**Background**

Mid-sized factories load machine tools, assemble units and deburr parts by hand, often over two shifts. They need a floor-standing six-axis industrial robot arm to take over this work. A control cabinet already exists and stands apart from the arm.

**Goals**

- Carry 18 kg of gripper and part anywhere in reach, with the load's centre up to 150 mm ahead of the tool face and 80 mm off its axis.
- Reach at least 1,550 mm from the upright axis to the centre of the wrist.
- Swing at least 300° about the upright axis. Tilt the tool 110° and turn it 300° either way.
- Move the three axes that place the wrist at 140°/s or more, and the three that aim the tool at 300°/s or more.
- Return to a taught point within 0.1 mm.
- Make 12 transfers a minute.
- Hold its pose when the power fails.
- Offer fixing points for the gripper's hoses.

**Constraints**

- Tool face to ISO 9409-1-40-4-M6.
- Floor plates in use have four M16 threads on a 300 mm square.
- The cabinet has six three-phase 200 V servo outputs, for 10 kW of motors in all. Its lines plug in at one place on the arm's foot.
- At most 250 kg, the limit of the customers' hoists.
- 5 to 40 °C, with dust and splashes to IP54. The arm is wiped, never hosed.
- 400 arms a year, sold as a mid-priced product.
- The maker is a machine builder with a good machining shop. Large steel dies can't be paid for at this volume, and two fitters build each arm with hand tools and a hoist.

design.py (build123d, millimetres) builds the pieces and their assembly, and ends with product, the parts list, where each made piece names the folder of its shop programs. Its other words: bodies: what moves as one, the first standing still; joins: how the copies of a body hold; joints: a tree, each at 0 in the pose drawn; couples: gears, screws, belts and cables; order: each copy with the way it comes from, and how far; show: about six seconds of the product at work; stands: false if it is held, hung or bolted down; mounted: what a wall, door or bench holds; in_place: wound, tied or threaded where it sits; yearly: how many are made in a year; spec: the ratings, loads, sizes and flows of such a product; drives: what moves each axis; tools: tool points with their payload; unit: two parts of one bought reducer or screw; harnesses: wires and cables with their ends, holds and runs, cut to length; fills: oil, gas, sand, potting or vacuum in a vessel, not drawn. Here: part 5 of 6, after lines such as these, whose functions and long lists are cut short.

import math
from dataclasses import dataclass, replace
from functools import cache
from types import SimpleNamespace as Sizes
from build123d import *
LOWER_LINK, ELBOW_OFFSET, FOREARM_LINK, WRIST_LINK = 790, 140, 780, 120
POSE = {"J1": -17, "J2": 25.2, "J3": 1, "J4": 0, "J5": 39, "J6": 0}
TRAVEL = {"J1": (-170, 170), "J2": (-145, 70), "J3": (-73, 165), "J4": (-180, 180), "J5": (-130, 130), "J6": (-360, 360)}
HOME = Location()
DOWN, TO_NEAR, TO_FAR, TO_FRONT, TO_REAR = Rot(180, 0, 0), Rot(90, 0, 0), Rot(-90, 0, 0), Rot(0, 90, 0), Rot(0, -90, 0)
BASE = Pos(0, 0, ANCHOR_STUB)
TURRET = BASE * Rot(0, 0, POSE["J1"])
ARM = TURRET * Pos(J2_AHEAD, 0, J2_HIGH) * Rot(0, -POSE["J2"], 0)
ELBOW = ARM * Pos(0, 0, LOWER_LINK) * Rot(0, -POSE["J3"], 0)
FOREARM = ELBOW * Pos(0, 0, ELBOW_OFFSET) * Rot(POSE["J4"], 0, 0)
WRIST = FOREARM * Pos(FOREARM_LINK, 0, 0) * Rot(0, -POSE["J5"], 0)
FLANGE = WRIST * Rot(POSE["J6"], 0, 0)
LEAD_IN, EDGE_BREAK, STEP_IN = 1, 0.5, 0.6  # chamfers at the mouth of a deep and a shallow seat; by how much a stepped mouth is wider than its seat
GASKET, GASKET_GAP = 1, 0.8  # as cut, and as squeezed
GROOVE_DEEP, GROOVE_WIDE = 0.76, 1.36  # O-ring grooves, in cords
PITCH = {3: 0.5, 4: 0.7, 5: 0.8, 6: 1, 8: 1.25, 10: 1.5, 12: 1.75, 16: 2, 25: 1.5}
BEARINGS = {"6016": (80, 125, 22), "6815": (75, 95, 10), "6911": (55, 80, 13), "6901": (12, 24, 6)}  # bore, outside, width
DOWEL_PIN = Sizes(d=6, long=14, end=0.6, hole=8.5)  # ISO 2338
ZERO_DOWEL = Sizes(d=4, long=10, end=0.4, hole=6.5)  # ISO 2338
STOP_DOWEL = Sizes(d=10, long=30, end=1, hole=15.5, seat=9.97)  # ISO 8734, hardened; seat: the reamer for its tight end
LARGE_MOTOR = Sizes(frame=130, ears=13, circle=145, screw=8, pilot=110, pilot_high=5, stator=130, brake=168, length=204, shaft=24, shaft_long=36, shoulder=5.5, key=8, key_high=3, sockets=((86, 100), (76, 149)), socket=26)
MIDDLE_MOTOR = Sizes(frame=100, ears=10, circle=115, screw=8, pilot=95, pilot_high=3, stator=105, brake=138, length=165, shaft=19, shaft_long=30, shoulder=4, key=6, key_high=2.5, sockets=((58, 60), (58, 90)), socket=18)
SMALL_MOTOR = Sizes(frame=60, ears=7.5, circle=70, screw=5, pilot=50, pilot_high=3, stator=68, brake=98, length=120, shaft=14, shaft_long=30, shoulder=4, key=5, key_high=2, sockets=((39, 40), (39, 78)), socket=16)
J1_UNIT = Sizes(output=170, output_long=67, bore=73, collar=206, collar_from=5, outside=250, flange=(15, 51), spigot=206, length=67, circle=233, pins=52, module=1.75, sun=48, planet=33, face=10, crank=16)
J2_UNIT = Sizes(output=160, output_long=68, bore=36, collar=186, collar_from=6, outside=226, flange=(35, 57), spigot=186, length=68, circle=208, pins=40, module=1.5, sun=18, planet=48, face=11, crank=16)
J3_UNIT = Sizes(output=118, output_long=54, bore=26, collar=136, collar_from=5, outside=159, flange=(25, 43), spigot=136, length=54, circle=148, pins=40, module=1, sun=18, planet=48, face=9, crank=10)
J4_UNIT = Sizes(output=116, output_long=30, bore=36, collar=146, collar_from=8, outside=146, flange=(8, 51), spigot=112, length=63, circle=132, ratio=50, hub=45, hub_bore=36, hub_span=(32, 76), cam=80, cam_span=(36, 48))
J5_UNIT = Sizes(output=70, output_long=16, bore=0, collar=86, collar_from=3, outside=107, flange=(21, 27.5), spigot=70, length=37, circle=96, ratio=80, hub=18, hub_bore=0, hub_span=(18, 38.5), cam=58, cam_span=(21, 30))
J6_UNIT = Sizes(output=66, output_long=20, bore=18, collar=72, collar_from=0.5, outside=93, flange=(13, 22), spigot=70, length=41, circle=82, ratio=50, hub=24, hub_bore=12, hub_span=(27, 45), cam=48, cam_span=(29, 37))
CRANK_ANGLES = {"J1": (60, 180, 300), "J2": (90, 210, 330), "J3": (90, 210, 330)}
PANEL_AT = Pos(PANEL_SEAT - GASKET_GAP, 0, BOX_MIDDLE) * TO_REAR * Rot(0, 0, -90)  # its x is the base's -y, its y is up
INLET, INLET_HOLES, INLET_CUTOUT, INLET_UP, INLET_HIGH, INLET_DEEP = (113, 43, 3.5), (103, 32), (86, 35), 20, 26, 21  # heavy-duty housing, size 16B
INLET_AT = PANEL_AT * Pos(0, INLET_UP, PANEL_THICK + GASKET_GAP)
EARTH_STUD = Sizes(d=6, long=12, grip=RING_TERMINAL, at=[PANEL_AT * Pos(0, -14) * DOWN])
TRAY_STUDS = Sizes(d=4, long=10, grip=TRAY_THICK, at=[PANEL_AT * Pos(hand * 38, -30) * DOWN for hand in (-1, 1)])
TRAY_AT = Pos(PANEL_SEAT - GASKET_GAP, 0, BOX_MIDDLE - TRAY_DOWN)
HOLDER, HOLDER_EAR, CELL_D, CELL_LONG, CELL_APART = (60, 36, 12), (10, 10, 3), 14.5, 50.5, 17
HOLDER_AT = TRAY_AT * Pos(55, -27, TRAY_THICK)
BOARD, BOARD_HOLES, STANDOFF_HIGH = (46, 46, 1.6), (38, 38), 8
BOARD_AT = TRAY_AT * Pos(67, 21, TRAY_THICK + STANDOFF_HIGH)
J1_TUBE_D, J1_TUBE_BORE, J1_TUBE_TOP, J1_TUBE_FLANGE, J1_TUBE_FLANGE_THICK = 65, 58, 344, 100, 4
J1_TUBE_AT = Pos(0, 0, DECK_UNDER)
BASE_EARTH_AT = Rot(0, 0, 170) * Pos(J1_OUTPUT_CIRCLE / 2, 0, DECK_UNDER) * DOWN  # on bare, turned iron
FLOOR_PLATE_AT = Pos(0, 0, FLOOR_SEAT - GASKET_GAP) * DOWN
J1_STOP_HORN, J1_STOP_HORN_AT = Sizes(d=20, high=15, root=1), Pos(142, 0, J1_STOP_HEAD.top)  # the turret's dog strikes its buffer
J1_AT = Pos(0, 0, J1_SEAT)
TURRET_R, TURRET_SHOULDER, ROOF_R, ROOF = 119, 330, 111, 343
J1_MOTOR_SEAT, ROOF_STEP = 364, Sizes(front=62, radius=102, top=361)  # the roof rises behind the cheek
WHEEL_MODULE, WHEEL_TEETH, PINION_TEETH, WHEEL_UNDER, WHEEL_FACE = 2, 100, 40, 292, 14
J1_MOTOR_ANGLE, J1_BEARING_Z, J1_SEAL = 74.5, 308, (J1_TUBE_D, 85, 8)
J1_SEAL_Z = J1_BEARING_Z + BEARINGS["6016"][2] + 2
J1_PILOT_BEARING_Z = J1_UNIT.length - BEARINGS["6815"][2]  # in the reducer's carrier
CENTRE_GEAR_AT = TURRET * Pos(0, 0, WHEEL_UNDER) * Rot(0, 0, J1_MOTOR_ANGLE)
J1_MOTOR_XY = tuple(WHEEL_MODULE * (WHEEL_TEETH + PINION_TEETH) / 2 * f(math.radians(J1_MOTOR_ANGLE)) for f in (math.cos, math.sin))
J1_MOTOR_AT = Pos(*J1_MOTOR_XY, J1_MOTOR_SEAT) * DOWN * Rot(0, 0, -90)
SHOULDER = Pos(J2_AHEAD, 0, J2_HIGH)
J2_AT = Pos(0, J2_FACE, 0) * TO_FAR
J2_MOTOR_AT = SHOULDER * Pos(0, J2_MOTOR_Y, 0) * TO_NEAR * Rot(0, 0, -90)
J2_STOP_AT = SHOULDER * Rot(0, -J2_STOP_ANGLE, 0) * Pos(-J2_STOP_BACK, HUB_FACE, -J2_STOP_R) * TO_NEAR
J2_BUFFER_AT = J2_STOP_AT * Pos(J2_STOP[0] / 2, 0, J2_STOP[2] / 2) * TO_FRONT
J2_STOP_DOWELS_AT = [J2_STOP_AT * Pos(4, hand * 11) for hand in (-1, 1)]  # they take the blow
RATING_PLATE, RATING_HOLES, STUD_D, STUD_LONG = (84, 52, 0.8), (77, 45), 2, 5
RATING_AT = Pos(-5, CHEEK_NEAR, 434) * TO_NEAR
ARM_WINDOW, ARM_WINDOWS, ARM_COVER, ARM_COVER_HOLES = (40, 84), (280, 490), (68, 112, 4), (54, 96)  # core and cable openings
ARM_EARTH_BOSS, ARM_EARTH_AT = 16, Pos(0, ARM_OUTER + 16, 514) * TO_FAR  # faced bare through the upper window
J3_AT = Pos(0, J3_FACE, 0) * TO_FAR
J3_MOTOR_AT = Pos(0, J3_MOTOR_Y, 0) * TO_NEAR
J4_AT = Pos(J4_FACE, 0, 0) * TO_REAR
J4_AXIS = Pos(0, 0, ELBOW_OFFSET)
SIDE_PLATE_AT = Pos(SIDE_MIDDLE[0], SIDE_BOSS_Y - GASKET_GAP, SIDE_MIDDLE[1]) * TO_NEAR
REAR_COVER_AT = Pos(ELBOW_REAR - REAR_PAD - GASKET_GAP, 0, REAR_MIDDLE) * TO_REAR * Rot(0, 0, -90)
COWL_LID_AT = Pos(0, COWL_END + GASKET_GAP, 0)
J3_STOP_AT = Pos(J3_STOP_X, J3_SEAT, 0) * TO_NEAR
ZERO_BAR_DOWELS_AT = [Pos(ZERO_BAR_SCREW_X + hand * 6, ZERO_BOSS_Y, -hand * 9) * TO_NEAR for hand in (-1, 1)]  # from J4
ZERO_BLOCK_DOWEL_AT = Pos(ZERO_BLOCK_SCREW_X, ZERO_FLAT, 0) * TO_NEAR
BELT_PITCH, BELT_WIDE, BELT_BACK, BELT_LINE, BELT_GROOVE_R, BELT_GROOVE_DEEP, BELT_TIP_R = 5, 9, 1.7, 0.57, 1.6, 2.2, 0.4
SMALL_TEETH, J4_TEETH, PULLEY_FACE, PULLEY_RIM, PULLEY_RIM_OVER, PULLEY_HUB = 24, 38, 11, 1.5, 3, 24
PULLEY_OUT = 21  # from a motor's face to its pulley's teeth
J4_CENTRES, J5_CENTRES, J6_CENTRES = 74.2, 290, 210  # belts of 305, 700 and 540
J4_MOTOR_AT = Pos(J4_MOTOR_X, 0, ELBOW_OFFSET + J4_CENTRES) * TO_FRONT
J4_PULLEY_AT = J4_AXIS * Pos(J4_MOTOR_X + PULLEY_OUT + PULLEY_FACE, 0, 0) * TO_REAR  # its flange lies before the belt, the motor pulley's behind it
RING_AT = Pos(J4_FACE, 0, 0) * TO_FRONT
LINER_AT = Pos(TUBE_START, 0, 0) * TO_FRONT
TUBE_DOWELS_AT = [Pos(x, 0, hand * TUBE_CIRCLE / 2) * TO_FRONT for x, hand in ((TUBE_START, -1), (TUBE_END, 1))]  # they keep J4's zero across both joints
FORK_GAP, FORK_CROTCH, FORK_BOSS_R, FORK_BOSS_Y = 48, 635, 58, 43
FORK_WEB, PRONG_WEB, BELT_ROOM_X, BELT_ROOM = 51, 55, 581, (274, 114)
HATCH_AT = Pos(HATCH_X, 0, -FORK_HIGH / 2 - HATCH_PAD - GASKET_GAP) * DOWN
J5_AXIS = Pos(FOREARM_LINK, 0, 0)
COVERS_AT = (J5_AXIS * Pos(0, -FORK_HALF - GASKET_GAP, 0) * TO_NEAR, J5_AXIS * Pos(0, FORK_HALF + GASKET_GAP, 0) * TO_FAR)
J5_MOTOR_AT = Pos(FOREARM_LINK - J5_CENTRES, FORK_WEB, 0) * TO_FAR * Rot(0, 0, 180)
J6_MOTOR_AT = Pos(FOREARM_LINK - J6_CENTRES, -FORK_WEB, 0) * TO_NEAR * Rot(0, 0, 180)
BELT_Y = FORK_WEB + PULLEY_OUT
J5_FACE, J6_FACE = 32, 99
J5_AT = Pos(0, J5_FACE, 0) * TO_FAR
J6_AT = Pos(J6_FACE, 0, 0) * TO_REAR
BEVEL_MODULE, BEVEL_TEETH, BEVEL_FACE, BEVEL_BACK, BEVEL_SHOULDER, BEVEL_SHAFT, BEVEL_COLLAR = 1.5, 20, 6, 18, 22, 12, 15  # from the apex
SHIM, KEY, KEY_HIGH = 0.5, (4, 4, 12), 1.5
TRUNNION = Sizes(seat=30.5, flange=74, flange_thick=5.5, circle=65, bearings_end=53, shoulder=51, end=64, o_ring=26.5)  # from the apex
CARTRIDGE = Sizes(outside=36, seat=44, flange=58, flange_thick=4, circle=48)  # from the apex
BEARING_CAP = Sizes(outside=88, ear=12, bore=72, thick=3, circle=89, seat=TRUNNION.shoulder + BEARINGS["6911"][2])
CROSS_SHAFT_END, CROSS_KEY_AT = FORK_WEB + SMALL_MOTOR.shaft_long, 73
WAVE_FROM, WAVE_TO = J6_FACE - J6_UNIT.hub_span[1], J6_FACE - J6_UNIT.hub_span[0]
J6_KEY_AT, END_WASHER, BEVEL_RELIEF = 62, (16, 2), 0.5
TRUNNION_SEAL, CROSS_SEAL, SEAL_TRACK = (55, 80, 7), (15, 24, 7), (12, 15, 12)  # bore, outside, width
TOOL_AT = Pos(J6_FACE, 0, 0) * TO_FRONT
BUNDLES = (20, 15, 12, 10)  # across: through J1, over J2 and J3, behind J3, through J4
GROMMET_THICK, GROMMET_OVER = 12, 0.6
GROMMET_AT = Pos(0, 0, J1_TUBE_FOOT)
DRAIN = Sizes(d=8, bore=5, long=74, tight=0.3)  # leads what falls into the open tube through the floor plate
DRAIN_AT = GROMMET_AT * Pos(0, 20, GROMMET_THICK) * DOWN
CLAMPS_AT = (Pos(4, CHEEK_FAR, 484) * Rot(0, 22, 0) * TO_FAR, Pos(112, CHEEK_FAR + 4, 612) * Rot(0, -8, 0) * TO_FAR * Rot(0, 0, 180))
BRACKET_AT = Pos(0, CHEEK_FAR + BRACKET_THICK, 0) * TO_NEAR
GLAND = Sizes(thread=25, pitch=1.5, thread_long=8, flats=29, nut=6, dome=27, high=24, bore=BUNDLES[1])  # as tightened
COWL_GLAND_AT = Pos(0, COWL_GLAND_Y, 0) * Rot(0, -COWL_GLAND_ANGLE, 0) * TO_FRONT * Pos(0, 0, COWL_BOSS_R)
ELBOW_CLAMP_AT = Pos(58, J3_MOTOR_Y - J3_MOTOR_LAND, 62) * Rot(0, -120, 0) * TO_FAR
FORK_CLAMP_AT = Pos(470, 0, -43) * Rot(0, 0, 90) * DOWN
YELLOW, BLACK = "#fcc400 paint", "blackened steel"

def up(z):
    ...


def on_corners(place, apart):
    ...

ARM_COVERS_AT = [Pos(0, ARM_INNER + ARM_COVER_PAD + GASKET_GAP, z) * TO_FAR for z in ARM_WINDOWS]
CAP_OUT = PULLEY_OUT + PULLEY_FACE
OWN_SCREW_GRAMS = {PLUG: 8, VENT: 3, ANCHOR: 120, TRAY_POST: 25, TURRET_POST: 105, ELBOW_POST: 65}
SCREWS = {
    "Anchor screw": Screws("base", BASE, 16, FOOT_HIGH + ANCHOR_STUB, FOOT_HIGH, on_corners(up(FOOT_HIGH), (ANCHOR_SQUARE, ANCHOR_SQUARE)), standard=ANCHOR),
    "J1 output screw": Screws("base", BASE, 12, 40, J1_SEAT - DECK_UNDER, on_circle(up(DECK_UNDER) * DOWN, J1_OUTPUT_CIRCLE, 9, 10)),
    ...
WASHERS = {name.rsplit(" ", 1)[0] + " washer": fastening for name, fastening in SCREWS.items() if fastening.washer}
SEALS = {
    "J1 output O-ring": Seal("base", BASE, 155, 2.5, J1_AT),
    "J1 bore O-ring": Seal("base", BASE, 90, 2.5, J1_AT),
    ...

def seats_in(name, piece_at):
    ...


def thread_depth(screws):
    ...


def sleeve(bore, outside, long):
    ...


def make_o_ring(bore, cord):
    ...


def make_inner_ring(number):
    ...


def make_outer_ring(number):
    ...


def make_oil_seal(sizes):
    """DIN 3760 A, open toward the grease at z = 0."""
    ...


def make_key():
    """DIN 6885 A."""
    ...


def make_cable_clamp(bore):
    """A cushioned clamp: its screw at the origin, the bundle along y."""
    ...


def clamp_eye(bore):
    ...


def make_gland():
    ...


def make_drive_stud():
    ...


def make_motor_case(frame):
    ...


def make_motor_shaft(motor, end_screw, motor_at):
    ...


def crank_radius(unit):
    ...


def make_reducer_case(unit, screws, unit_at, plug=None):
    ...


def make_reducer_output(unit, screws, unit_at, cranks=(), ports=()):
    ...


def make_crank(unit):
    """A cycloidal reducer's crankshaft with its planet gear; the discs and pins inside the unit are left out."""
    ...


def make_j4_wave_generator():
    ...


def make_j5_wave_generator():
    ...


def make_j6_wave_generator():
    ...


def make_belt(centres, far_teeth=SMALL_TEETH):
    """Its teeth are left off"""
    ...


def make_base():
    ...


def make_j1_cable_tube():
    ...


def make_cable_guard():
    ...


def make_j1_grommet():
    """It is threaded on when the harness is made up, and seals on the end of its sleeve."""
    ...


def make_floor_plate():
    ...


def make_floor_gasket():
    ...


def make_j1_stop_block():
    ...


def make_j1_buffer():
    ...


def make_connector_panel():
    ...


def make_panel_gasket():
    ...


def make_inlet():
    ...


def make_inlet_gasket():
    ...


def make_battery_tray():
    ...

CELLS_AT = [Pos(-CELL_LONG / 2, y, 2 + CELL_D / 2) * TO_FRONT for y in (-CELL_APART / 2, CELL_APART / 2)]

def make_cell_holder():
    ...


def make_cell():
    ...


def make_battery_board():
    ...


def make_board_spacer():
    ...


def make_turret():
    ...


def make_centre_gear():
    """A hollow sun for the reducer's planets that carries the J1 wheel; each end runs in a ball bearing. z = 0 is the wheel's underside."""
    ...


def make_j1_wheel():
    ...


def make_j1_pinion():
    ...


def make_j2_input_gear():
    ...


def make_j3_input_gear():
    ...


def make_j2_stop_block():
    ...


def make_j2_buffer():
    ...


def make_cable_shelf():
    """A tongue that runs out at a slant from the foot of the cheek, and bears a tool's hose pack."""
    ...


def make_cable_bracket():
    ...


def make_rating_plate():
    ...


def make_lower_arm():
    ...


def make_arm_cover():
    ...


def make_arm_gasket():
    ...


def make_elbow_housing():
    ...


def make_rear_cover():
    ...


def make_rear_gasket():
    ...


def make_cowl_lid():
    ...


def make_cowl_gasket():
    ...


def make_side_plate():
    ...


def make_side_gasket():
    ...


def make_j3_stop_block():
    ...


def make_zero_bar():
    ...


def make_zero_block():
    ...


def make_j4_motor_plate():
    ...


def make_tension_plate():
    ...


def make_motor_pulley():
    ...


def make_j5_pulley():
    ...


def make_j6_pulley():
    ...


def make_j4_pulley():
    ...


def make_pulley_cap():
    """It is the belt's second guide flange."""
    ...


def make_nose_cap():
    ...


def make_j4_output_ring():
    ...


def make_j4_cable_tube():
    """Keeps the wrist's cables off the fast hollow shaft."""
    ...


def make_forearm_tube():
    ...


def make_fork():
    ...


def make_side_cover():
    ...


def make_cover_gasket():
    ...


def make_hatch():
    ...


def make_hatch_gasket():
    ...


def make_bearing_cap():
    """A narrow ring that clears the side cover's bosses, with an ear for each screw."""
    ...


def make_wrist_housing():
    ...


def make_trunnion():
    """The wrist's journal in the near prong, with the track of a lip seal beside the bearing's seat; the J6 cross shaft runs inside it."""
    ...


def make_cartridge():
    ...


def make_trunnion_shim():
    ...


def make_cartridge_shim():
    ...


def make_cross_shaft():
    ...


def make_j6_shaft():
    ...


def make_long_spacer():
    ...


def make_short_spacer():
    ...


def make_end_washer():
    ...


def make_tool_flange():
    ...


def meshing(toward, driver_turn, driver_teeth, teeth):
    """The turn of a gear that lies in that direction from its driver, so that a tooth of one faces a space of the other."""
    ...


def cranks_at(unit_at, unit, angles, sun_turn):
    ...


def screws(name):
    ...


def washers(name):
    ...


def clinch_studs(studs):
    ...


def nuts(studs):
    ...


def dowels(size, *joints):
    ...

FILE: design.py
def o_ring(name):
    seal = SEALS[name]
    return seal.frame * seal.seat * up(0 if seal.radial else -GROOVE_DEEP * seal.cord / 2) * make_o_ring(seal.bore, seal.cord)


UNDER = up(-(GASKET + GASKET_GAP) / 2)  # a gasket, from its cover's face
J1_ROTOR_AT = TURRET * Pos(*J1_MOTOR_XY, J1_MOTOR_SEAT) * Rot(0, 0, meshing(J1_MOTOR_ANGLE, J1_MOTOR_ANGLE, WHEEL_TEETH, PINION_TEETH)) * DOWN
WRIST_MOTORS_AT = (ELBOW * J4_MOTOR_AT, FOREARM * J5_MOTOR_AT, FOREARM * J6_MOTOR_AT)
GLANDS_AT = (*[ARM * place * up(ARM_COVER[2]) for place in ARM_COVERS_AT], ELBOW * COWL_GLAND_AT)
CABLE_CLAMPS_AT = (*[TURRET * place for place in CLAMPS_AT], ELBOW * ELBOW_CLAMP_AT, FOREARM * FORK_CLAMP_AT)
ON_TEETH = up(PULLEY_OUT + (PULLEY_FACE - BELT_WIDE) / 2)
J5_INPUT_AT = FOREARM * J5_AXIS * TO_FAR
CROSS_SHAFT_AT = WRIST * TO_NEAR
J6_SHAFT_AT = WRIST * TO_FRONT * Rot(0, 0, 180 / BEVEL_TEETH)
BEVEL_BEARINGS_AT = [axis * up(z) for axis, end in ((CROSS_SHAFT_AT, TRUNNION.bearings_end), (J6_SHAFT_AT, CARTRIDGE.seat)) for z in (BEVEL_SHOULDER, end - BEARINGS["6901"][2])]

if __name__ == "__main__":
    j1_crank, j2_crank, j3_crank = make_crank(J1_UNIT), make_crank(J2_UNIT), make_crank(J3_UNIT)
    large_shaft = make_motor_shaft(LARGE_MOTOR, "J2 gear screw", J2_MOTOR_AT)
    small_shaft = make_motor_shaft(SMALL_MOTOR, "J4 cap screw", J4_MOTOR_AT)
    assembly = Compound(children=[
        BASE * make_base(),  # Base-1
        BASE * J1_TUBE_AT * make_j1_cable_tube(),  # J1 cable tube-1
        BASE * GROMMET_AT * make_j1_grommet(),  # J1 grommet-1
        BASE * DRAIN_AT * sleeve(DRAIN.bore, DRAIN.d, DRAIN.long),  # Drain pipe-1
        BASE * up(J1_TUBE_TOP) * make_cable_guard(),  # Cable guard-1
        BASE * FLOOR_PLATE_AT * make_floor_plate(),  # Floor plate-1
        BASE * FLOOR_PLATE_AT * UNDER * make_floor_gasket(),  # Floor gasket-1
        BASE * make_j1_stop_block(),  # J1 stop block-1
        BASE * J1_STOP_HORN_AT * make_j1_buffer(),  # J1 buffer-1
        BASE * PANEL_AT * make_connector_panel(),  # Connector panel-1
        BASE * PANEL_AT * UNDER * make_panel_gasket(),  # Panel gasket-1
        BASE * INLET_AT * make_inlet(),  # Inlet socket-1
        BASE * INLET_AT * UNDER * make_inlet_gasket(),  # Inlet gasket-1
        BASE * TRAY_AT * make_battery_tray(),  # Battery tray-1
        BASE * HOLDER_AT * make_cell_holder(),  # Cell holder-1
        *[BASE * HOLDER_AT * place * make_cell() for place in CELLS_AT],  # Cell
        BASE * BOARD_AT * make_battery_board(),  # Battery board-1
        *[place * make_board_spacer() for place in on_corners(BASE * BOARD_AT * up(-STANDOFF_HIGH), BOARD_HOLES)],  # Board spacer
        BASE * J1_AT * make_reducer_output(J1_UNIT, "J1 output screw", J1_AT, CRANK_ANGLES["J1"], ["J1 port O-ring"]),  # J1 reducer carrier-1
        *[place * j1_crank for place in cranks_at(BASE * J1_AT, J1_UNIT, CRANK_ANGLES["J1"], POSE["J1"] + J1_MOTOR_ANGLE)],  # J1 reducer crank
        TURRET * J1_AT * make_reducer_case(J1_UNIT, "J1 case screw", J1_AT),  # J1 reducer case-1
        BASE * J1_AT * up(J1_PILOT_BEARING_Z) * make_inner_ring("6815"),  # Pilot bearing inner-1
        BASE * J1_AT * up(J1_PILOT_BEARING_Z) * make_outer_ring("6815"),  # Pilot bearing outer-1
        TURRET * make_turret(),  # Turret-1
        CENTRE_GEAR_AT * make_centre_gear(),  # Centre gear-1
        CENTRE_GEAR_AT * make_j1_wheel(),  # J1 wheel-1
        TURRET * up(J1_BEARING_Z) * make_inner_ring("6016"),  # Centre bearing inner-1
        TURRET * up(J1_BEARING_Z) * make_outer_ring("6016"),  # Centre bearing outer-1
        TURRET * up(J1_SEAL_Z) * make_oil_seal(J1_SEAL),  # J1 oil seal-1
        *[TURRET * place * make_motor_case(LARGE_MOTOR.frame) for place in (J1_MOTOR_AT, J2_MOTOR_AT)],  # Main motor case
        *[place * large_shaft for place in (J1_ROTOR_AT, TURRET * J2_MOTOR_AT)],  # Main motor shaft
        J1_ROTOR_AT * make_j1_pinion(),  # J1 pinion-1
        TURRET * J2_MOTOR_AT * make_j2_input_gear(),  # J2 input gear-1
        TURRET * J2_STOP_AT * make_j2_stop_block(),  # J2 stop block-1
        *dowels(STOP_DOWEL, *[TURRET * place for place in J2_STOP_DOWELS_AT]),  # Stop dowel
        TURRET * J2_BUFFER_AT * make_j2_buffer(),  # J2 buffer-1
        TURRET * up(ROOF) * make_cable_shelf(),  # Cable shelf-1
        TURRET * BRACKET_AT * make_cable_bracket(),  # Cable bracket-1
        CABLE_CLAMPS_AT[0] * make_cable_clamp(BUNDLES[0]),  # J1 cable clamp-1
        CABLE_CLAMPS_AT[1] * make_cable_clamp(BUNDLES[1]),  # J2 cable clamp-1
        CABLE_CLAMPS_AT[2] * make_cable_clamp(BUNDLES[2]),  # J3 cable clamp-1
        CABLE_CLAMPS_AT[3] * make_cable_clamp(BUNDLES[3]),  # J4 cable clamp-1
        *[place * make_gland() for place in GLANDS_AT],  # Cable gland
        TURRET * RATING_AT * make_rating_plate(),  # Rating plate-1
        *[TURRET * place * make_drive_stud() for place in on_corners(RATING_AT * up(RATING_PLATE[2]), RATING_HOLES)],  # Drive stud
        TURRET * SHOULDER * J2_AT * make_reducer_case(J2_UNIT, "J2 case screw", SHOULDER * J2_AT),  # J2 reducer case-1
        ARM * J2_AT * make_reducer_output(J2_UNIT, "J2 output screw", J2_AT, CRANK_ANGLES["J2"], ["J2 upper port O-ring", "J2 lower port O-ring"]),  # J2 reducer carrier-1
        *[place * j2_crank for place in cranks_at(ARM * J2_AT, J2_UNIT, CRANK_ANGLES["J2"], 90 + POSE["J2"])],  # J2 reducer crank
        ARM * make_lower_arm(),  # Lower arm-1
        *[ARM * place * make_arm_cover() for place in ARM_COVERS_AT],  # Arm cover
        *[ARM * place * UNDER * make_arm_gasket() for place in ARM_COVERS_AT],  # Arm gasket
        ARM * up(LOWER_LINK) * J3_AT * make_reducer_output(J3_UNIT, "J3 output screw", up(LOWER_LINK) * J3_AT, CRANK_ANGLES["J3"], ["J3 port O-ring"]),  # J3 reducer carrier-1
        *[place * j3_crank for place in cranks_at(ARM * up(LOWER_LINK) * J3_AT, J3_UNIT, CRANK_ANGLES["J3"], -POSE["J3"])],  # J3 reducer crank
        ELBOW * J3_AT * make_reducer_case(J3_UNIT, "J3 case screw", J3_AT),  # J3 reducer case-1
        ELBOW * make_elbow_housing(),  # Elbow housing-1
        ELBOW * J3_MOTOR_AT * make_motor_case(MIDDLE_MOTOR.frame),  # J3 motor case-1
        ELBOW * J3_MOTOR_AT * make_motor_shaft(MIDDLE_MOTOR, "J3 gear screw", J3_MOTOR_AT),  # J3 motor shaft-1
        ELBOW * J3_MOTOR_AT * make_j3_input_gear(),  # J3 input gear-1
        ELBOW * J3_STOP_AT * make_j3_stop_block(),  # J3 stop block-1
        ELBOW * COWL_LID_AT * TO_FAR * make_cowl_lid(),  # Cowl lid-1
        ELBOW * COWL_LID_AT * TO_NEAR * up((GASKET_GAP - GASKET) / 2) * make_cowl_gasket(),  # Cowl gasket-1
        ELBOW * REAR_COVER_AT * make_rear_cover(),  # Rear cover-1
        ELBOW * REAR_COVER_AT * UNDER * make_rear_gasket(),  # Rear gasket-1
        ELBOW * SIDE_PLATE_AT * make_side_plate(),  # Side plate-1
        ELBOW * SIDE_PLATE_AT * UNDER * make_side_gasket(),  # Side gasket-1
        ELBOW * J4_AXIS * make_zero_bar(),  # Zero bar-1
        *dowels(ZERO_DOWEL, *[ELBOW * J4_AXIS * place for place in ZERO_BAR_DOWELS_AT], FOREARM * ZERO_BLOCK_DOWEL_AT),  # Zero dowel
        *[place * make_motor_case(SMALL_MOTOR.frame) for place in WRIST_MOTORS_AT],  # Wrist motor case
        *[place * small_shaft for place in WRIST_MOTORS_AT],  # Wrist motor shaft
        *[place * up(PULLEY_OUT) * make_motor_pulley() for place in WRIST_MOTORS_AT],  # Motor pulley
        *[place * up(CAP_OUT) * make_pulley_cap() for place in (*WRIST_MOTORS_AT[1:], J5_INPUT_AT * up(FORK_WEB), CROSS_SHAFT_AT * up(FORK_WEB))],  # Pulley cap
        WRIST_MOTORS_AT[0] * up(CAP_OUT) * make_nose_cap(),  # Nose cap-1
        WRIST_MOTORS_AT[0] * make_j4_motor_plate(),  # J4 motor plate-1
        *[place * make_tension_plate() for place in WRIST_MOTORS_AT[1:]],  # Tension plate
        WRIST_MOTORS_AT[0] * ON_TEETH * make_belt(J4_CENTRES, J4_TEETH),  # J4 belt-1
        WRIST_MOTORS_AT[1] * ON_TEETH * Rot(0, 0, 180) * make_belt(J5_CENTRES),  # J5 belt-1
        WRIST_MOTORS_AT[2] * ON_TEETH * Rot(0, 0, 180) * make_belt(J6_CENTRES),  # J6 belt-1
        ELBOW * J4_PULLEY_AT * make_j4_pulley(),  # J4 pulley-1
        ELBOW * J4_AXIS * J4_AT * make_reducer_case(J4_UNIT, "J4 case screw", J4_AXIS * J4_AT, "J4 grease plug"),  # J4 reducer case-1
        ELBOW * J4_AXIS * J4_AT * make_j4_wave_generator(),  # J4 wave generator-1
        FOREARM * J4_AT * make_reducer_output(J4_UNIT, "J4 output screw", J4_AT),  # J4 reducer output-1
        FOREARM * RING_AT * make_j4_output_ring(),  # J4 output ring-1
        FOREARM * make_zero_block(),  # Zero block-1
        FOREARM * LINER_AT * make_j4_cable_tube(),  # J4 cable tube-1
        FOREARM * make_forearm_tube(),  # Forearm tube-1
        *dowels(DOWEL_PIN, *[FOREARM * place for place in TUBE_DOWELS_AT]),  # Dowel pin
        FOREARM * make_fork(),  # Fork-1
        *[FOREARM * place * make_side_cover() for place in COVERS_AT],  # Side cover
        *[FOREARM * place * UNDER * make_cover_gasket() for place in COVERS_AT],  # Cover gasket
        FOREARM * HATCH_AT * make_hatch(),  # Hatch-1
        FOREARM * HATCH_AT * UNDER * make_hatch_gasket(),  # Hatch gasket-1
        J5_INPUT_AT * up(BELT_Y) * make_j5_pulley(),  # J5 pulley-1
        FOREARM * J5_AXIS * J5_AT * make_reducer_case(J5_UNIT, "J5 case screw", J5_AXIS * J5_AT),  # J5 reducer case-1
        FOREARM * J5_AXIS * J5_AT * make_j5_wave_generator(),  # J5 wave generator-1
        WRIST * J5_AT * make_reducer_output(J5_UNIT, "J5 output screw", J5_AT),  # J5 reducer output-1
        FOREARM * J5_AXIS * TO_NEAR * up(BEARING_CAP.seat) * make_bearing_cap(),  # Bearing cap-1
        CROSS_SHAFT_AT * up(TRUNNION.shoulder) * make_inner_ring("6911"),  # Support bearing inner-1
        CROSS_SHAFT_AT * up(TRUNNION.shoulder) * make_outer_ring("6911"),  # Support bearing outer-1
        WRIST * make_wrist_housing(),  # Wrist housing-1
        CROSS_SHAFT_AT * make_trunnion(),  # Trunnion-1
        CROSS_SHAFT_AT * up(TRUNNION.seat - SHIM) * make_trunnion_shim(),  # Trunnion shim-1
        CROSS_SHAFT_AT * make_cross_shaft(),  # Cross shaft-1
        CROSS_SHAFT_AT * up(BEVEL_SHOULDER + BEARINGS["6901"][2]) * make_long_spacer(),  # Long spacer-1
        CROSS_SHAFT_AT * up(TRUNNION.bearings_end) * sleeve(*SEAL_TRACK),  # Seal track-1
        CROSS_SHAFT_AT * up(TRUNNION.end - LEAD_IN - CROSS_SEAL[2]) * make_oil_seal(CROSS_SEAL),  # Cross shaft seal-1
        CROSS_SHAFT_AT * up(FORK_BOSS_Y) * make_oil_seal(TRUNNION_SEAL),  # Trunnion seal-1
        CROSS_SHAFT_AT * up(BELT_Y) * make_j6_pulley(),  # J6 pulley-1
        *[place * make_inner_ring("6901") for place in BEVEL_BEARINGS_AT],  # Bevel bearing inner
        *[place * make_outer_ring("6901") for place in BEVEL_BEARINGS_AT],  # Bevel bearing outer
        *[place * make_key() for place in (CROSS_SHAFT_AT * up(CROSS_KEY_AT), J6_SHAFT_AT * up(J6_KEY_AT))],  # Key
        WRIST * TO_FRONT * make_cartridge(),  # Cartridge-1
        WRIST * TO_FRONT * up(CARTRIDGE.seat - SHIM) * make_cartridge_shim(),  # Cartridge shim-1
        J6_SHAFT_AT * make_j6_shaft(),  # J6 shaft-1
        *[J6_SHAFT_AT * up(z) * make_short_spacer() for z in (BEVEL_SHOULDER + BEARINGS["6901"][2], CARTRIDGE.seat)],  # Short spacer
        J6_SHAFT_AT * up(WAVE_TO) * make_end_washer(),  # End washer-1
        WRIST * J6_AT * make_reducer_case(J6_UNIT, "J6 case screw", J6_AT),  # J6 reducer case-1
        J6_SHAFT_AT * up(J6_FACE) * DOWN * make_j6_wave_generator(),  # J6 wave generator-1
        FLANGE * J6_AT * make_reducer_output(J6_UNIT, "Flange screw", J6_AT),  # J6 reducer output-1
        FLANGE * TOOL_AT * make_tool_flange(),  # Tool flange-1
        o_ring("J1 output O-ring"),  # J1 output O-ring-1
        o_ring("J1 bore O-ring"),  # J1 bore O-ring-1
        o_ring("J1 port O-ring"),  # J1 port O-ring-1
        o_ring("J1 tube O-ring"),  # J1 tube O-ring-1
        o_ring("J1 case O-ring"),  # J1 case O-ring-1
        o_ring("J1 motor O-ring"),  # J1 motor O-ring-1
        o_ring("J2 case O-ring"),  # J2 case O-ring-1
        o_ring("J2 motor O-ring"),  # J2 motor O-ring-1
        o_ring("J2 output O-ring"),  # J2 output O-ring-1
        o_ring("J2 bore O-ring"),  # J2 bore O-ring-1
        o_ring("J2 upper port O-ring"),  # J2 upper port O-ring-1
        o_ring("J2 lower port O-ring"),  # J2 lower port O-ring-1
        o_ring("J3 output O-ring"),  # J3 output O-ring-1
        o_ring("J3 bore O-ring"),  # J3 bore O-ring-1
        o_ring("J3 port O-ring"),  # J3 port O-ring-1
        o_ring("J3 case O-ring"),  # J3 case O-ring-1
        o_ring("J3 motor O-ring"),  # J3 motor O-ring-1
        o_ring("J4 case O-ring"),  # J4 case O-ring-1
        o_ring("J4 output O-ring"),  # J4 output O-ring-1
        o_ring("Tube rear O-ring"),  # Tube rear O-ring-1
        o_ring("Tube front O-ring"),  # Tube front O-ring-1
        o_ring("J5 case O-ring"),  # J5 case O-ring-1
        o_ring("J5 output O-ring"),  # J5 output O-ring-1
        o_ring("Trunnion O-ring"),  # Trunnion O-ring-1
        o_ring("J6 case O-ring"),  # J6 case O-ring-1
        o_ring("Flange O-ring"),  # Flange O-ring-1
        *screws("Anchor screw"),  # Anchor screw
        *screws("J1 output screw"),  # J1 output screw
        *screws("J1 tube screw"),  # J1 tube screw
        *screws("J1 stop screw"),  # J1 stop screw
        *screws("Floor screw"),  # Floor screw
        *screws("Panel screw"),  # Panel screw
        *screws("Inlet screw"),  # Inlet screw
        *washers("Inlet screw"),  # Inlet washer
        *clinch_studs(EARTH_STUD),  # Earth stud
        *nuts(EARTH_STUD),  # Earth nut
        *screws("Base earth screw"),  # Base earth screw
        *clinch_studs(TRAY_STUDS),  # Tray stud
        *nuts(TRAY_STUDS),  # Tray nut
        *screws("Holder screw"),  # Holder screw
        *screws("Board screw"),  # Board screw
        *screws("Tray tie bar"),  # Tray tie bar
        *screws("J1 case screw"),  # J1 case screw
        *screws("J1 wheel screw"),  # J1 wheel screw
        *screws("J1 motor screw"),  # J1 motor screw
        *washers("J1 motor screw"),  # J1 motor washer
        *screws("J1 pinion screw"),  # J1 pinion screw
        *screws("J1 grease inlet"),  # J1 grease inlet
        *screws("J1 grease outlet"),  # J1 grease outlet
        *screws("J2 case screw"),  # J2 case screw
        *screws("J2 motor screw"),  # J2 motor screw
        *washers("J2 motor screw"),  # J2 motor washer
        *screws("J2 gear screw"),  # J2 gear screw
        *screws("J2 grease inlet"),  # J2 grease inlet
        *screws("J2 stop screw"),  # J2 stop screw
        *screws("J2 buffer screw"),  # J2 buffer screw
        *screws("Shelf screw"),  # Shelf screw
        *screws("Bracket screw"),  # Bracket screw
        *screws("Tie bar"),  # Tie bar
        *screws("Elbow tie bar"),  # Elbow tie bar
        *screws("Fork clamp screw"),  # Fork clamp screw
        *screws("J1 clamp screw"),  # J1 clamp screw
        *screws("J2 clamp screw"),  # J2 clamp screw
        *screws("J2 output screw"),  # J2 output screw
        *screws("J2 grease plug"),  # J2 grease plug
        *washers("J2 grease plug"),  # J2 grease washer
        *screws("J3 output screw"),  # J3 output screw
        *screws("J3 grease outlet"),  # J3 grease outlet
        *screws("Arm cover screw"),  # Arm cover screw
        *screws("Arm earth screw"),  # Arm earth screw
        *screws("J3 case screw"),  # J3 case screw
        *screws("J3 motor screw"),  # J3 motor screw
        *washers("J3 motor screw"),  # J3 motor washer
        *screws("J3 gear screw"),  # J3 gear screw
        *screws("J3 grease inlet"),  # J3 grease inlet
        *screws("J3 stop screw"),  # J3 stop screw
        *screws("Cowl screw"),  # Cowl screw
        *screws("Rear cover screw"),  # Rear cover screw
        *screws("Side plate screw"),  # Side plate screw
        *screws("Zero bar screw"),  # Zero bar screw
        *screws("Belt sight plug"),  # Belt sight plug
        *screws("Belt gauge plug"),  # Belt gauge plug
        *screws("Vent plug"),  # Vent plug
        *screws("J4 case screw"),  # J4 case screw
        *screws("J4 grease plug"),  # J4 grease plug
        *screws("J4 motor screw"),  # J4 motor screw
        *screws("J4 plate screw"),  # J4 plate screw
        *washers("J4 plate screw"),  # J4 plate washer
        *screws("J4 cap screw"),  # J4 cap screw
        *screws("J4 pulley screw"),  # J4 pulley screw
        *screws("J4 output screw"),  # J4 output screw
        *screws("Zero block screw"),  # Zero block screw
        *screws("Liner screw"),  # Liner screw
        *screws("Tube rear screw"),  # Tube rear screw
        *screws("Tube front screw"),  # Tube front screw
        *screws("Hatch screw"),  # Hatch screw
        *screws("Near cover screw"),  # Near cover screw
        *screws("Far cover screw"),  # Far cover screw
        *screws("J5 motor screw"),  # J5 motor screw
        *screws("J6 motor screw"),  # J6 motor screw
        *screws("J5 plate screw"),  # J5 plate screw
        *washers("J5 plate screw"),  # J5 plate washer
        *screws("J6 plate screw"),  # J6 plate screw
        *washers("J6 plate screw"),  # J6 plate washer
        *screws("J5 cap screw"),  # J5 cap screw
        *screws("J6 cap screw"),  # J6 cap screw
        *screws("J5 pulley screw"),  # J5 pulley screw
        *screws("J6 pulley screw"),  # J6 pulley screw
        *screws("J5 case screw"),  # J5 case screw
        *screws("Bearing cap screw"),  # Bearing cap screw
        *screws("J5 output screw"),  # J5 output screw
        *screws("Trunnion screw"),  # Trunnion screw
        *screws("Cartridge screw"),  # Cartridge screw
        *screws("J6 shaft screw"),  # J6 shaft screw
        *screws("Wrist grease inlet"),  # Wrist grease inlet
        *screws("Wrist grease outlet"),  # Wrist grease outlet
        *screws("J6 case screw"),  # J6 case screw
        *screws("Flange screw"),  # Flange screw
    ])


# ---------------------------------------------------------------- the product
def made(material, finish, *names):
    return {name: {"folder": name.lower().replace(" ", "_"), "material": material, "finish": finish} for name in names}


def bought(what, grams, finish="steel", material="steel", tapped_for=None, piece_at=HOME):
    """A bought unit's part; tapped_for names the screws that go into it."""
    entry = {"bought": what, "grams": grams, "finish": finish, "material": material}
    if tapped_for:
        fastening = SCREWS[tapped_for]
        entry["threads"] = [
            {"male": False, "d": fastening.d, "pitch": PITCH[fastening.d], "from": point(seat, 0, 0, -fastening.grip), "to": point(seat, 0, 0, -fastening.grip - thread_depth(fastening))}
            for seat in seats_in(tapped_for, piece_at)]
    return entry


def bought_screw(fastening):
    if grams := OWN_SCREW_GRAMS.get(fastening.post or fastening.standard):
        name = f"{fastening.standard} M{fastening.d}" + (f", {fastening.post[1]} long" if fastening.post else "")
        thread = {"male": True, "d": fastening.d, "pitch": PITCH[fastening.d], "from": [0, 0, 0], "to": [0, 0, -fastening.length]}
        return {**bought(name, grams, fastening.finish), "threads": [thread]}
    return {"bought": f"{fastening.standard} M{fastening.d}x{fastening.length}", "finish": fastening.finish}


def point(place, x=0.0, y=0.0, z=0.0):
    return [round(v, 4) for v in (place * Pos(x, y, z)).position]


def way(place, x=0.0, y=0.0, z=1.0):
    return [round(v, 7) for v in (place * Pos(x, y, z)).position - place.position]


def numbered(name, count):
    return [f"{name}-{k + 1}" for k in range(count)]


def copies(*names):
    """Every screw or washer of a set, a named copy, or the only copy of a piece."""
    sets = {**SCREWS, **WASHERS}
    return [copy for name in names for copy in (numbered(name, len(sets[name].seats)) if name in sets else [name if name[0] == "@" or name[-2] == "-" else f"{name}-1"])]


def body(name, *pieces):
    return {name: copies(*pieces, *[key for key, item in {**SCREWS, **WASHERS, **SEALS}.items() if item.body == name])}

def hinge(name, on, moves, place):
    limits = {"range": [end - POSE[name] for end in TRAVEL[name]]} if name in TRAVEL else {}
    return {"name": name, "type": "hinge", "on": on, "moves": moves, "at": point(place), "axis": way(place), **limits}


def first(*names):
    return {"put": copies(*names)}


def put(place, travel, *names):
    """Brought in against the z of a place."""
    return {"put": copies(*names), "from": way(place), "travel": travel}


def fasten(*names):
    """Each set of screws, after its washers."""
    return [put(SCREWS[name].frame * SCREWS[name].seats[0], REACH_IN, piece) for name in names for piece in (*[key for key in WASHERS if WASHERS[key] is SCREWS[name]], name)]


def fasten_from_aside(name):
    """Screws between the forearm tube's flanges come in from the side."""
    fastening = SCREWS[name]
    return [{"put": [copy], "path": [way(FOREARM * seat, z=fastening.length + 5), way(FOREARM, 0, seat.position.Y, seat.position.Z)]} for copy, seat in zip(copies(name), fastening.seats)]


def lay(*names):
    return [put(SEALS[name].frame * SEALS[name].seat, REACH_IN, name) for name in names]


def bench(name, place, travel, *steps):
    """A group that is built aside, and then brought in."""
    return [{"group": name, "steps": list(steps)}, put(place, travel, f"@{name}")]


def main_motor(axis, place, case, shaft, gear, screw):
    return [*lay(f"{axis} motor O-ring"), *bench(f"{axis} motor", place * DOWN, REACH_IN, first(case, shaft), put(place, 60, gear), *fasten(screw)), *fasten(f"{axis} motor screw")]


def wrist_motor(axis, k, plate, cap, comes_from):
    place = WRIST_MOTORS_AT[k - 1]
    steps = first(f"Wrist motor case-{k}", f"Wrist motor shaft-{k}"), put(place, 50, plate), *fasten(f"{axis} motor screw"), put(place, 50, f"Motor pulley-{k}"), put(place, 20, cap), *fasten(f"{axis} cap screw")
    return [*bench(f"{axis} motor", place * comes_from, REACH_IN, *steps), *fasten(f"{axis} plate screw")]


def cycloidal(axis):
    return f"{axis} reducer case", f"{axis} reducer carrier", *numbered(f"{axis} reducer crank", 3)


def strain_wave(axis):
    return f"{axis} reducer case", f"{axis} reducer output", f"{axis} wave generator"


def bevel_bearing(k):
    return f"Bevel bearing inner-{k}", f"Bevel bearing outer-{k}"


REACH_IN = 400
GREASE_LITRES = {"Turret": 2.9, "Elbow housing": 0.25, "Wrist housing": 0.15}  # J1 and J2; J3; the mitre gears and J6
MAIN_MOTOR = "AC servo motor 3 kW 200 V 14.3 Nm, frame 130, IP65, with shaft oil seal, 24 V brake and absolute encoder"
J3_MOTOR = "AC servo motor 1.5 kW 200 V 4.8 Nm, frame 100, with shaft oil seal, 24 V brake and absolute encoder"
WRIST_MOTOR = "AC servo motor 400 W 200 V 1.27 Nm, frame 60, with 24 V brake and absolute encoder"
J1_REDUCER = "hollow cycloidal reducer 980 Nm, 36.75:1, with main bearings, centre gear bearing 6815 and output seal"
J2_REDUCER = "cycloidal reducer 1225 Nm, 107.7:1, with main bearings and output seal"
J3_REDUCER = "cycloidal reducer 412 Nm, 107.7:1, with main bearings and output seal"
J4_REDUCER = "hollow strain wave reducer size 32, 50:1, sealed, with crossed roller bearing"
J5_REDUCER = "strain wave reducer size 25, 80:1, sealed, with input shaft and crossed roller bearing"
J6_REDUCER = "strain wave reducer size 20, 50:1, with crossed roller bearing and output seal"

# The three cycloidal stages: the body that holds the carrier, its place, the unit, the sun gear and its joint
STAGES = {
    "J1": ("base", BASE * J1_AT, J1_UNIT, "Centre gear-1", "J1 centre gear"),
    "J2": ("lower arm", ARM * J2_AT, J2_UNIT, "J2 input gear-1", "J2 rotor"),
    "J3": ("lower arm", ARM * up(LOWER_LINK) * J3_AT, J3_UNIT, "J3 input gear-1", "J3 rotor"),
}
CRANKS = [(axis, f"{axis} crank {k + 1}", f"{axis} reducer crank-{k + 1}", on, place * Pos(*polar(crank_radius(unit), angle), unit.length))
          for axis, (on, place, unit, *_) in STAGES.items() for k, angle in enumerate(CRANK_ANGLES[axis])]
CRANK_TURNS = {"J1": J1_UNIT.pins, "J2": J2_UNIT.pins, "J3": -J3_UNIT.pins}
UPWARD, DOWNWARD, NEAR, FAR = TURRET, TURRET * DOWN, TURRET * TO_NEAR, TURRET * TO_FAR
AHEAD, BEHIND, TOOLWARD = FOREARM * TO_FRONT, FOREARM * TO_REAR, WRIST * TO_FRONT

# The cabinet stands apart; its lines end at the inlet socket, and one harness takes them on:
#   six servo drives, 3 x 200 V     J1, J2: 17 A, 4 mm2;  J3: 8 A, AWG16;  J4 to J6: 2.6 A, 0.75 mm2;  all in PTFE, each with its earth core
#   six brake outputs, 24 V         0.9, 0.8 and 0.4 A; the cabinet's stop circuit cuts them with the drives
#   six encoder inputs, 5 V 0.15 A  supply and data pair in one screened cable from the inlet to each motor; the screen has a pin at both ends
#   two cells, 3.6 V                through the board's diodes to each encoder's backup pair
#   protective earth                to the panel, the base and the lower arm; the other castings take it from the bare seats of their motors
# Outside the castings, from the J1 grommet to the motors' plugs and the glands, the wires lie loose and greased in a closed sleeve with sealed branches
# Each axis: the motor's copy, its place and sizes, its phase wire, and the amps of a phase and of the brake
MOTORS = {
    "J1": ("Main motor case-1", TURRET * J1_MOTOR_AT, LARGE_MOTOR, "4 mm2 PTFE", 17, 0.9),
    "J2": ("Main motor case-2", TURRET * J2_MOTOR_AT, LARGE_MOTOR, "4 mm2 PTFE", 17, 0.9),
    "J3": ("J3 motor case-1", ELBOW * J3_MOTOR_AT, MIDDLE_MOTOR, "AWG16 PTFE", 8, 0.8),
    **{f"J{k + 4}": (f"Wrist motor case-{k + 1}", place, SMALL_MOTOR, "0.75 mm2 PTFE", 2.6, 0.4) for k, place in enumerate(WRIST_MOTORS_AT)},
}
ENCODER_CORES = (("5V", "red", 0.15), ("0V", "black", 0.15), ("DP", "blue", 0.02), ("DN", "white", 0.02), ("SCREEN", "screen", 0))
BACKUP_CORES = (("VBAT", "brown", 0.001), ("GND", "grey", 0.001))
INLET_PINS = 11  # an axis: three phases, earth, two for the brake, four for the encoder and one for its screen
BONDS = {"panel earth": "4 mm2", "base earth": "4 mm2", "arm earth": "2.5 mm2 PTFE"}
CLAMP_SCREWS = ("J1 clamp screw-1", "J2 clamp screw-1", "Elbow tie bar-1", "Fork clamp screw-1")


def motor_ends(axis, plugs, leaves=None):
    """Power and encoder plug; leaves: the way their cables go off sideways, as the motor stands."""
    copy, place, motor = MOTORS[axis][:3]
    ends = {}
    for kind, plug, (out, back) in zip(("power", "encoder"), plugs, motor.sockets):
        end = {"on": copy, "by": plug, "at": point(place, out, 0, -back), "out": way(place, 1, 0, 0), "row": way(place), "fitted_in_place": True, "keyed": "marked sleeve, and its length"}
        if motor is LARGE_MOTOR:
            end["exit"] = way(place, *leaves)
        elif leaves:
            end.update(at=point(place, out - 4, leaves[1] * motor.socket / 2, -back), out=way(place, *leaves))
        ends[f"{axis} {kind}"] = end
    return ends


def motor_wires(k, axis):
    size, amps, brake = MOTORS[axis][3:]
    power = (("U", f"{size} flex red", amps), ("V", f"{size} flex white", amps), ("W", f"{size} flex black", amps), ("PE", f"{size} flex green-yellow", 0), ("BRAKE", "AWG24 PTFE flex yellow", brake), ("BRAKE0", "AWG24 PTFE flex blue", brake))
    return [*[[net if net == "PE" else f"{axis}_{net}", f"inlet.{INLET_PINS * k + n + 1}", f"{axis} power.{n + 1}", wire, load] for n, (net, wire, load) in enumerate(power)],
            *[[net, f"board.{len(BACKUP_CORES) * k + n + 1}", f"{axis} encoder.{len(ENCODER_CORES) + n + 1}", f"AWG26 PTFE flex {colour}", load] for n, (net, colour, load) in enumerate(BACKUP_CORES)]]


def encoder_cable(k, axis):
    first_pin = INLET_PINS * (k + 1) - len(ENCODER_CORES) + 1
    cores = [[f"{axis}_{net}", str(first_pin + n), str(n + 1), colour, load] for n, (net, colour, load) in enumerate(ENCODER_CORES)]
    return {"kind": "4x0.14 PTFE screened robot cable, twisted pairs", "d": 4.1, "from": "inlet", "to": f"{axis} encoder", "cores": cores}


def earth_ring(copy, place, d):
    return {"on": copy, "by": f"ring M{d}", "at": point(place), "out": way(place, 1, 0, 0), "row": way(place)}


def gripped(copy, place, closed_by=None):
    return {"by": copy, "at": point(place), "along": way(place), "after": closed_by or copy}


def breakout(frame, at, along, **held):
    return {"at": point(frame, *at), "along": way(frame, *Vector(along).normalized()), **held}


def run(start, length, end, frame=BASE, *led, cover=None):
    via = [start, length, *[point(frame, *spot) for spot in led], end]
    return {"via": via, "cover": cover} if cover else via


HARNESS = {
    "name": "Arm",
    "after": copies("Tube front screw")[-1],
    "ends": {
        "inlet": {"on": "Connector panel-1", "drawn": "Inlet socket-1", "by": f"heavy-duty {INLET_PINS * len(MOTORS) + len(BONDS)}", "at": point(BASE * INLET_AT, z=-INLET_DEEP), "out": way(PANEL_AT * DOWN)},
        "panel earth": earth_ring("Earth nut-1", BASE * EARTH_STUD.at[0], EARTH_STUD.d),
        "base earth": earth_ring("Base earth screw-1", BASE * BASE_EARTH_AT, SCREWS["Base earth screw"].d),
        "arm earth": earth_ring("Arm earth screw-1", ARM * ARM_EARTH_AT * Rot(0, 0, 90), SCREWS["Arm earth screw"].d),
        "board": {"board": "Battery board-1", "ref": "J7"},
        **motor_ends("J1", ("M23 6", "M17 7"), (0, 1, 0)),
        **motor_ends("J2", ("M23 6", "M17 7"), (0, -0.6, -0.8)),
        **motor_ends("J3", ("Mini-Fit 2x3", "JST PHD 2x4")),
        **motor_ends("J4", ("Micro-Fit 2x3", "JST PHD 2x4"), (0, 1, 0)),
        **motor_ends("J5", ("Micro-Fit 2x3", "JST PHD 2x4"), (0, -1, 0)),
        **motor_ends("J6", ("Micro-Fit 2x3", "JST PHD 2x4"), (0, 1, 0)),
    },
    "holds": {
        "at inlet": breakout(BASE, (-88, 7, 101), (1, -0.12, 0)),
        "in base": breakout(BASE, (-64.5, 1, 101), (1, -0.38, 0), tie="Tray tie bar-1"),
        "grommet": gripped("J1 grommet-1", BASE * GROMMET_AT * up(GROMMET_THICK / 2)),
        **{f"J{k + 1} clamp": gripped(f"J{k + 1} cable clamp-1", place * clamp_eye(BUNDLES[k]), CLAMP_SCREWS[k]) for k, place in enumerate(CABLE_CLAMPS_AT)},
        "on turret": breakout(TURRET, (46, 46, 522), (0.55, 0.15, 0.8)),
        "inner tie": breakout(TURRET, (96, 112, 578), (0.2, 1, -0.15), tie="Tie bar-1"),
        "outer tie": breakout(TURRET, (102, 168, 562), (0, 1, -0.1), tie="Tie bar-1"),
        "at motors": breakout(TURRET, (108, 236, 545), (0.05, 0.7, -0.7)),
        "behind J2": breakout(TURRET, (122, 256, 432), (0.05, -0.55, -1)),
        **{f"gland {k + 1}": gripped(f"Cable gland-{k + 1}", place * up(GLAND.high / 2)) for k, place in enumerate(GLANDS_AT)},
        "in arm": breakout(ARM, (0, -175, 385), (0, 0, 1)),
        "in cowl": breakout(ELBOW, (-42, 92, 48), (0.55, -0.7, 0.45)),
        "J3 power tie": breakout(ELBOW, (52.5, 60, 54.5), (0.8, 0, -0.6), tie="Elbow tie bar-1"),
        "J3 encoder tie": breakout(ELBOW, (58, 84, 54), (1, 0.1, 0), tie="Elbow tie bar-1"),
        "in fork": breakout(FOREARM, (494, 18.5, -50), (1, -0.25, 0)),
    },
    "runs": [
        run("inlet", 54, "at inlet"),
        run("inlet", 95, "panel earth", BASE, (-120, -25, 85)),
        run("at inlet", 230, "base earth", BASE, (-70, 45, 115), (-65, 80, 130), (-92, 55, 160), (-100, 25, 175)),  # slack to draw the panel out
        run("at inlet", 70, "board", BASE, (-108, 18, 85), cover="twisted"),
        run("at inlet", 24.3, "in base"),
        run("in base", 330, "grommet", BASE, (-25, -48, 92), (20, -78, 60), (68, -52, 30), (66, -5, 21), (25, 3, 26), cover="braid"),  # slack to draw the panel out
        run("grommet", 464, "J1 clamp", TURRET, (-6, -4, 200), (-6, 0, 280), (10, 14, 350), (14, 42, 405), cover="sleeve"),
        run("J1 clamp", 52, "on turret", cover="sleeve"),
        run("on turret", 115, "inner tie", TURRET, (70, 66, 562), cover="sleeve"),
        run("inner tie", 60, "outer tie", cover="sleeve"),
        run("outer tie", 74, "at motors", cover="sleeve"),
        run("at motors", 135, "J1 power", TURRET, (104, 268, 485), cover="sleeve"),
        run("at motors", 85, "J1 encoder", TURRET, (96, 258, 516), cover="sleeve"),
        run("at motors", 125, "behind J2", cover="sleeve"),
        run("behind J2", 148, "J2 power", TURRET, (122, 215, 390), cover="sleeve"),
        run("behind J2", 106, "J2 encoder", TURRET, (130, 232, 405), cover="sleeve"),
        run("on turret", 105, "J2 clamp", cover="sleeve"),
        run("J2 clamp", 625, "gland 1", ARM, (-25, 100, 220), (-92, 142, 300), (-80, 85, 380), (-20, 10, 320), cover="sleeve"),
        run("gland 1", 162, "in arm", cover="braid"),
        run("in arm", 162, "gland 2", cover="braid"),
        run("in arm", 135, "arm earth", ARM, (10, -200, 450)),
        run("gland 2", 560, "gland 3", ARM, (-15, 50, 490), (-75, 150, 550), (-120, 140, 640), cover="sleeve"),
        run("gland 3", 145, "in cowl", ELBOW, (-56, 118, -20), cover="braid"),
        run("in cowl", 115, "J3 power tie", ELBOW, (15, 62, 68), cover="sleeve"),
        run("J3 power tie", 100, "J3 power", ELBOW, (95, 58, 22), cover="sleeve"),
        run("in cowl", 112, "J3 encoder tie", ELBOW, (10, 74, 62)),
        run("J3 encoder tie", 118, "J3 encoder", ELBOW, (100, 86, 28)),
        run("in cowl", 140, "J3 clamp", ELBOW, (0, 35, 64), cover="braid"),
        run("J3 clamp", 148, "J4 power", ELBOW, (105, 42, 135), cover="sleeve"),
        run("J3 clamp", 145, "J4 encoder", ELBOW, (80, 46, 140)),
        run("J3 clamp", 475, "J4 clamp", FOREARM, (115, 0, -8), (170, 0, 0), (290, 0, 0), (390, 0, -6), cover="braid"),
        run("J4 clamp", 24.5, "in fork"),
        run("in fork", 115, "J5 power", FOREARM, (502, 0, -56), (462, 2, -56)),
        run("in fork", 148, "J5 encoder", FOREARM, (514, -8, -50), (470, -28, -54), (446, -27, -36)),
        run("in fork", 78, "J6 power", FOREARM, (524, 0, -44)),
        run("in fork", 74, "J6 encoder", FOREARM, (526, 20, -45)),
    ],
    "wires": [*[wire for k, axis in enumerate(MOTORS) for wire in motor_wires(k, axis)],
              *[["PE", f"inlet.{INLET_PINS * len(MOTORS) + n + 1}", f"{end}.1", f"{size} flex green-yellow"] for n, (end, size) in enumerate(BONDS.items())]],
    "cables": [encoder_cable(k, axis) for k, axis in enumerate(MOTORS)],
}
CELL_LEADS = {
    "name": "Cells",
    "after": "Battery board-1",
    "ends": {
        "holder": {"on": "Cell holder-1", "by": "lead", "at": point(BASE * HOLDER_AT, HOLDER[0] / 2, 11, 7), "out": way(TO_FRONT), "row": way(TO_FAR), "pitch": 2},
        "plug": {"board": "Battery board-1", "ref": "J8"},
    },
    "runs": [run("holder", 60, "plug", BASE * HOLDER_AT, (44, 22, 24))],
    "wires": [[net, f"holder.{n + 1}", f"plug.{n + 1}", f"AWG26 {colour}", 0.001] for n, (net, colour) in enumerate((("CELL1", "red"), ("GND", "black"), ("CELL2", "red"), ("GND", "black")))],
}

product = {
    "name": "Six-axis industrial robot arm",
    "yearly": 400,
    "pieces": {
        **made("cast iron GJL-300", YELLOW, "Base"),
        **made("ductile iron", YELLOW, "Turret", "Lower arm"),
        **made("aluminium A356", YELLOW, "Elbow housing", "Cowl lid", "Rear cover", "Forearm tube", "Fork", "Side cover", "Wrist housing"),
        **made("aluminium 6061-T6", YELLOW, "J4 output ring"),
        **made("aluminium 5052-H32", YELLOW, "Hatch"),
        **made("aluminium 5052-H32", "#353b3b paint", "Side plate"),
        **made("aluminium 5052-H32", "#4b4a26 paint", "Rating plate"),
        **made("aluminium 6061-T6", "aluminium", "Motor pulley", "J4 pulley", "J5 pulley", "J6 pulley", "J4 cable tube"),
        **made("mild steel S235", YELLOW, "J1 cable tube", "Connector panel", "Cable shelf", "Cable bracket", "Arm cover"),
        **made("mild steel S235", "zinc steel", "Floor plate", "Battery tray", "J4 motor plate", "Tension plate", "Bearing cap"),
        **made("free-cutting steel 11SMnPb30", BLACK, "Pulley cap", "Nose cap", "Long spacer", "Short spacer"),
        **made("steel C45", "#151515 paint", "J1 stop block", "J2 stop block"),
        **made("steel C45", YELLOW, "J3 stop block"),
        **made("steel C45", BLACK, "Zero bar", "Zero block", "Trunnion", "Cartridge", "Tool flange"),
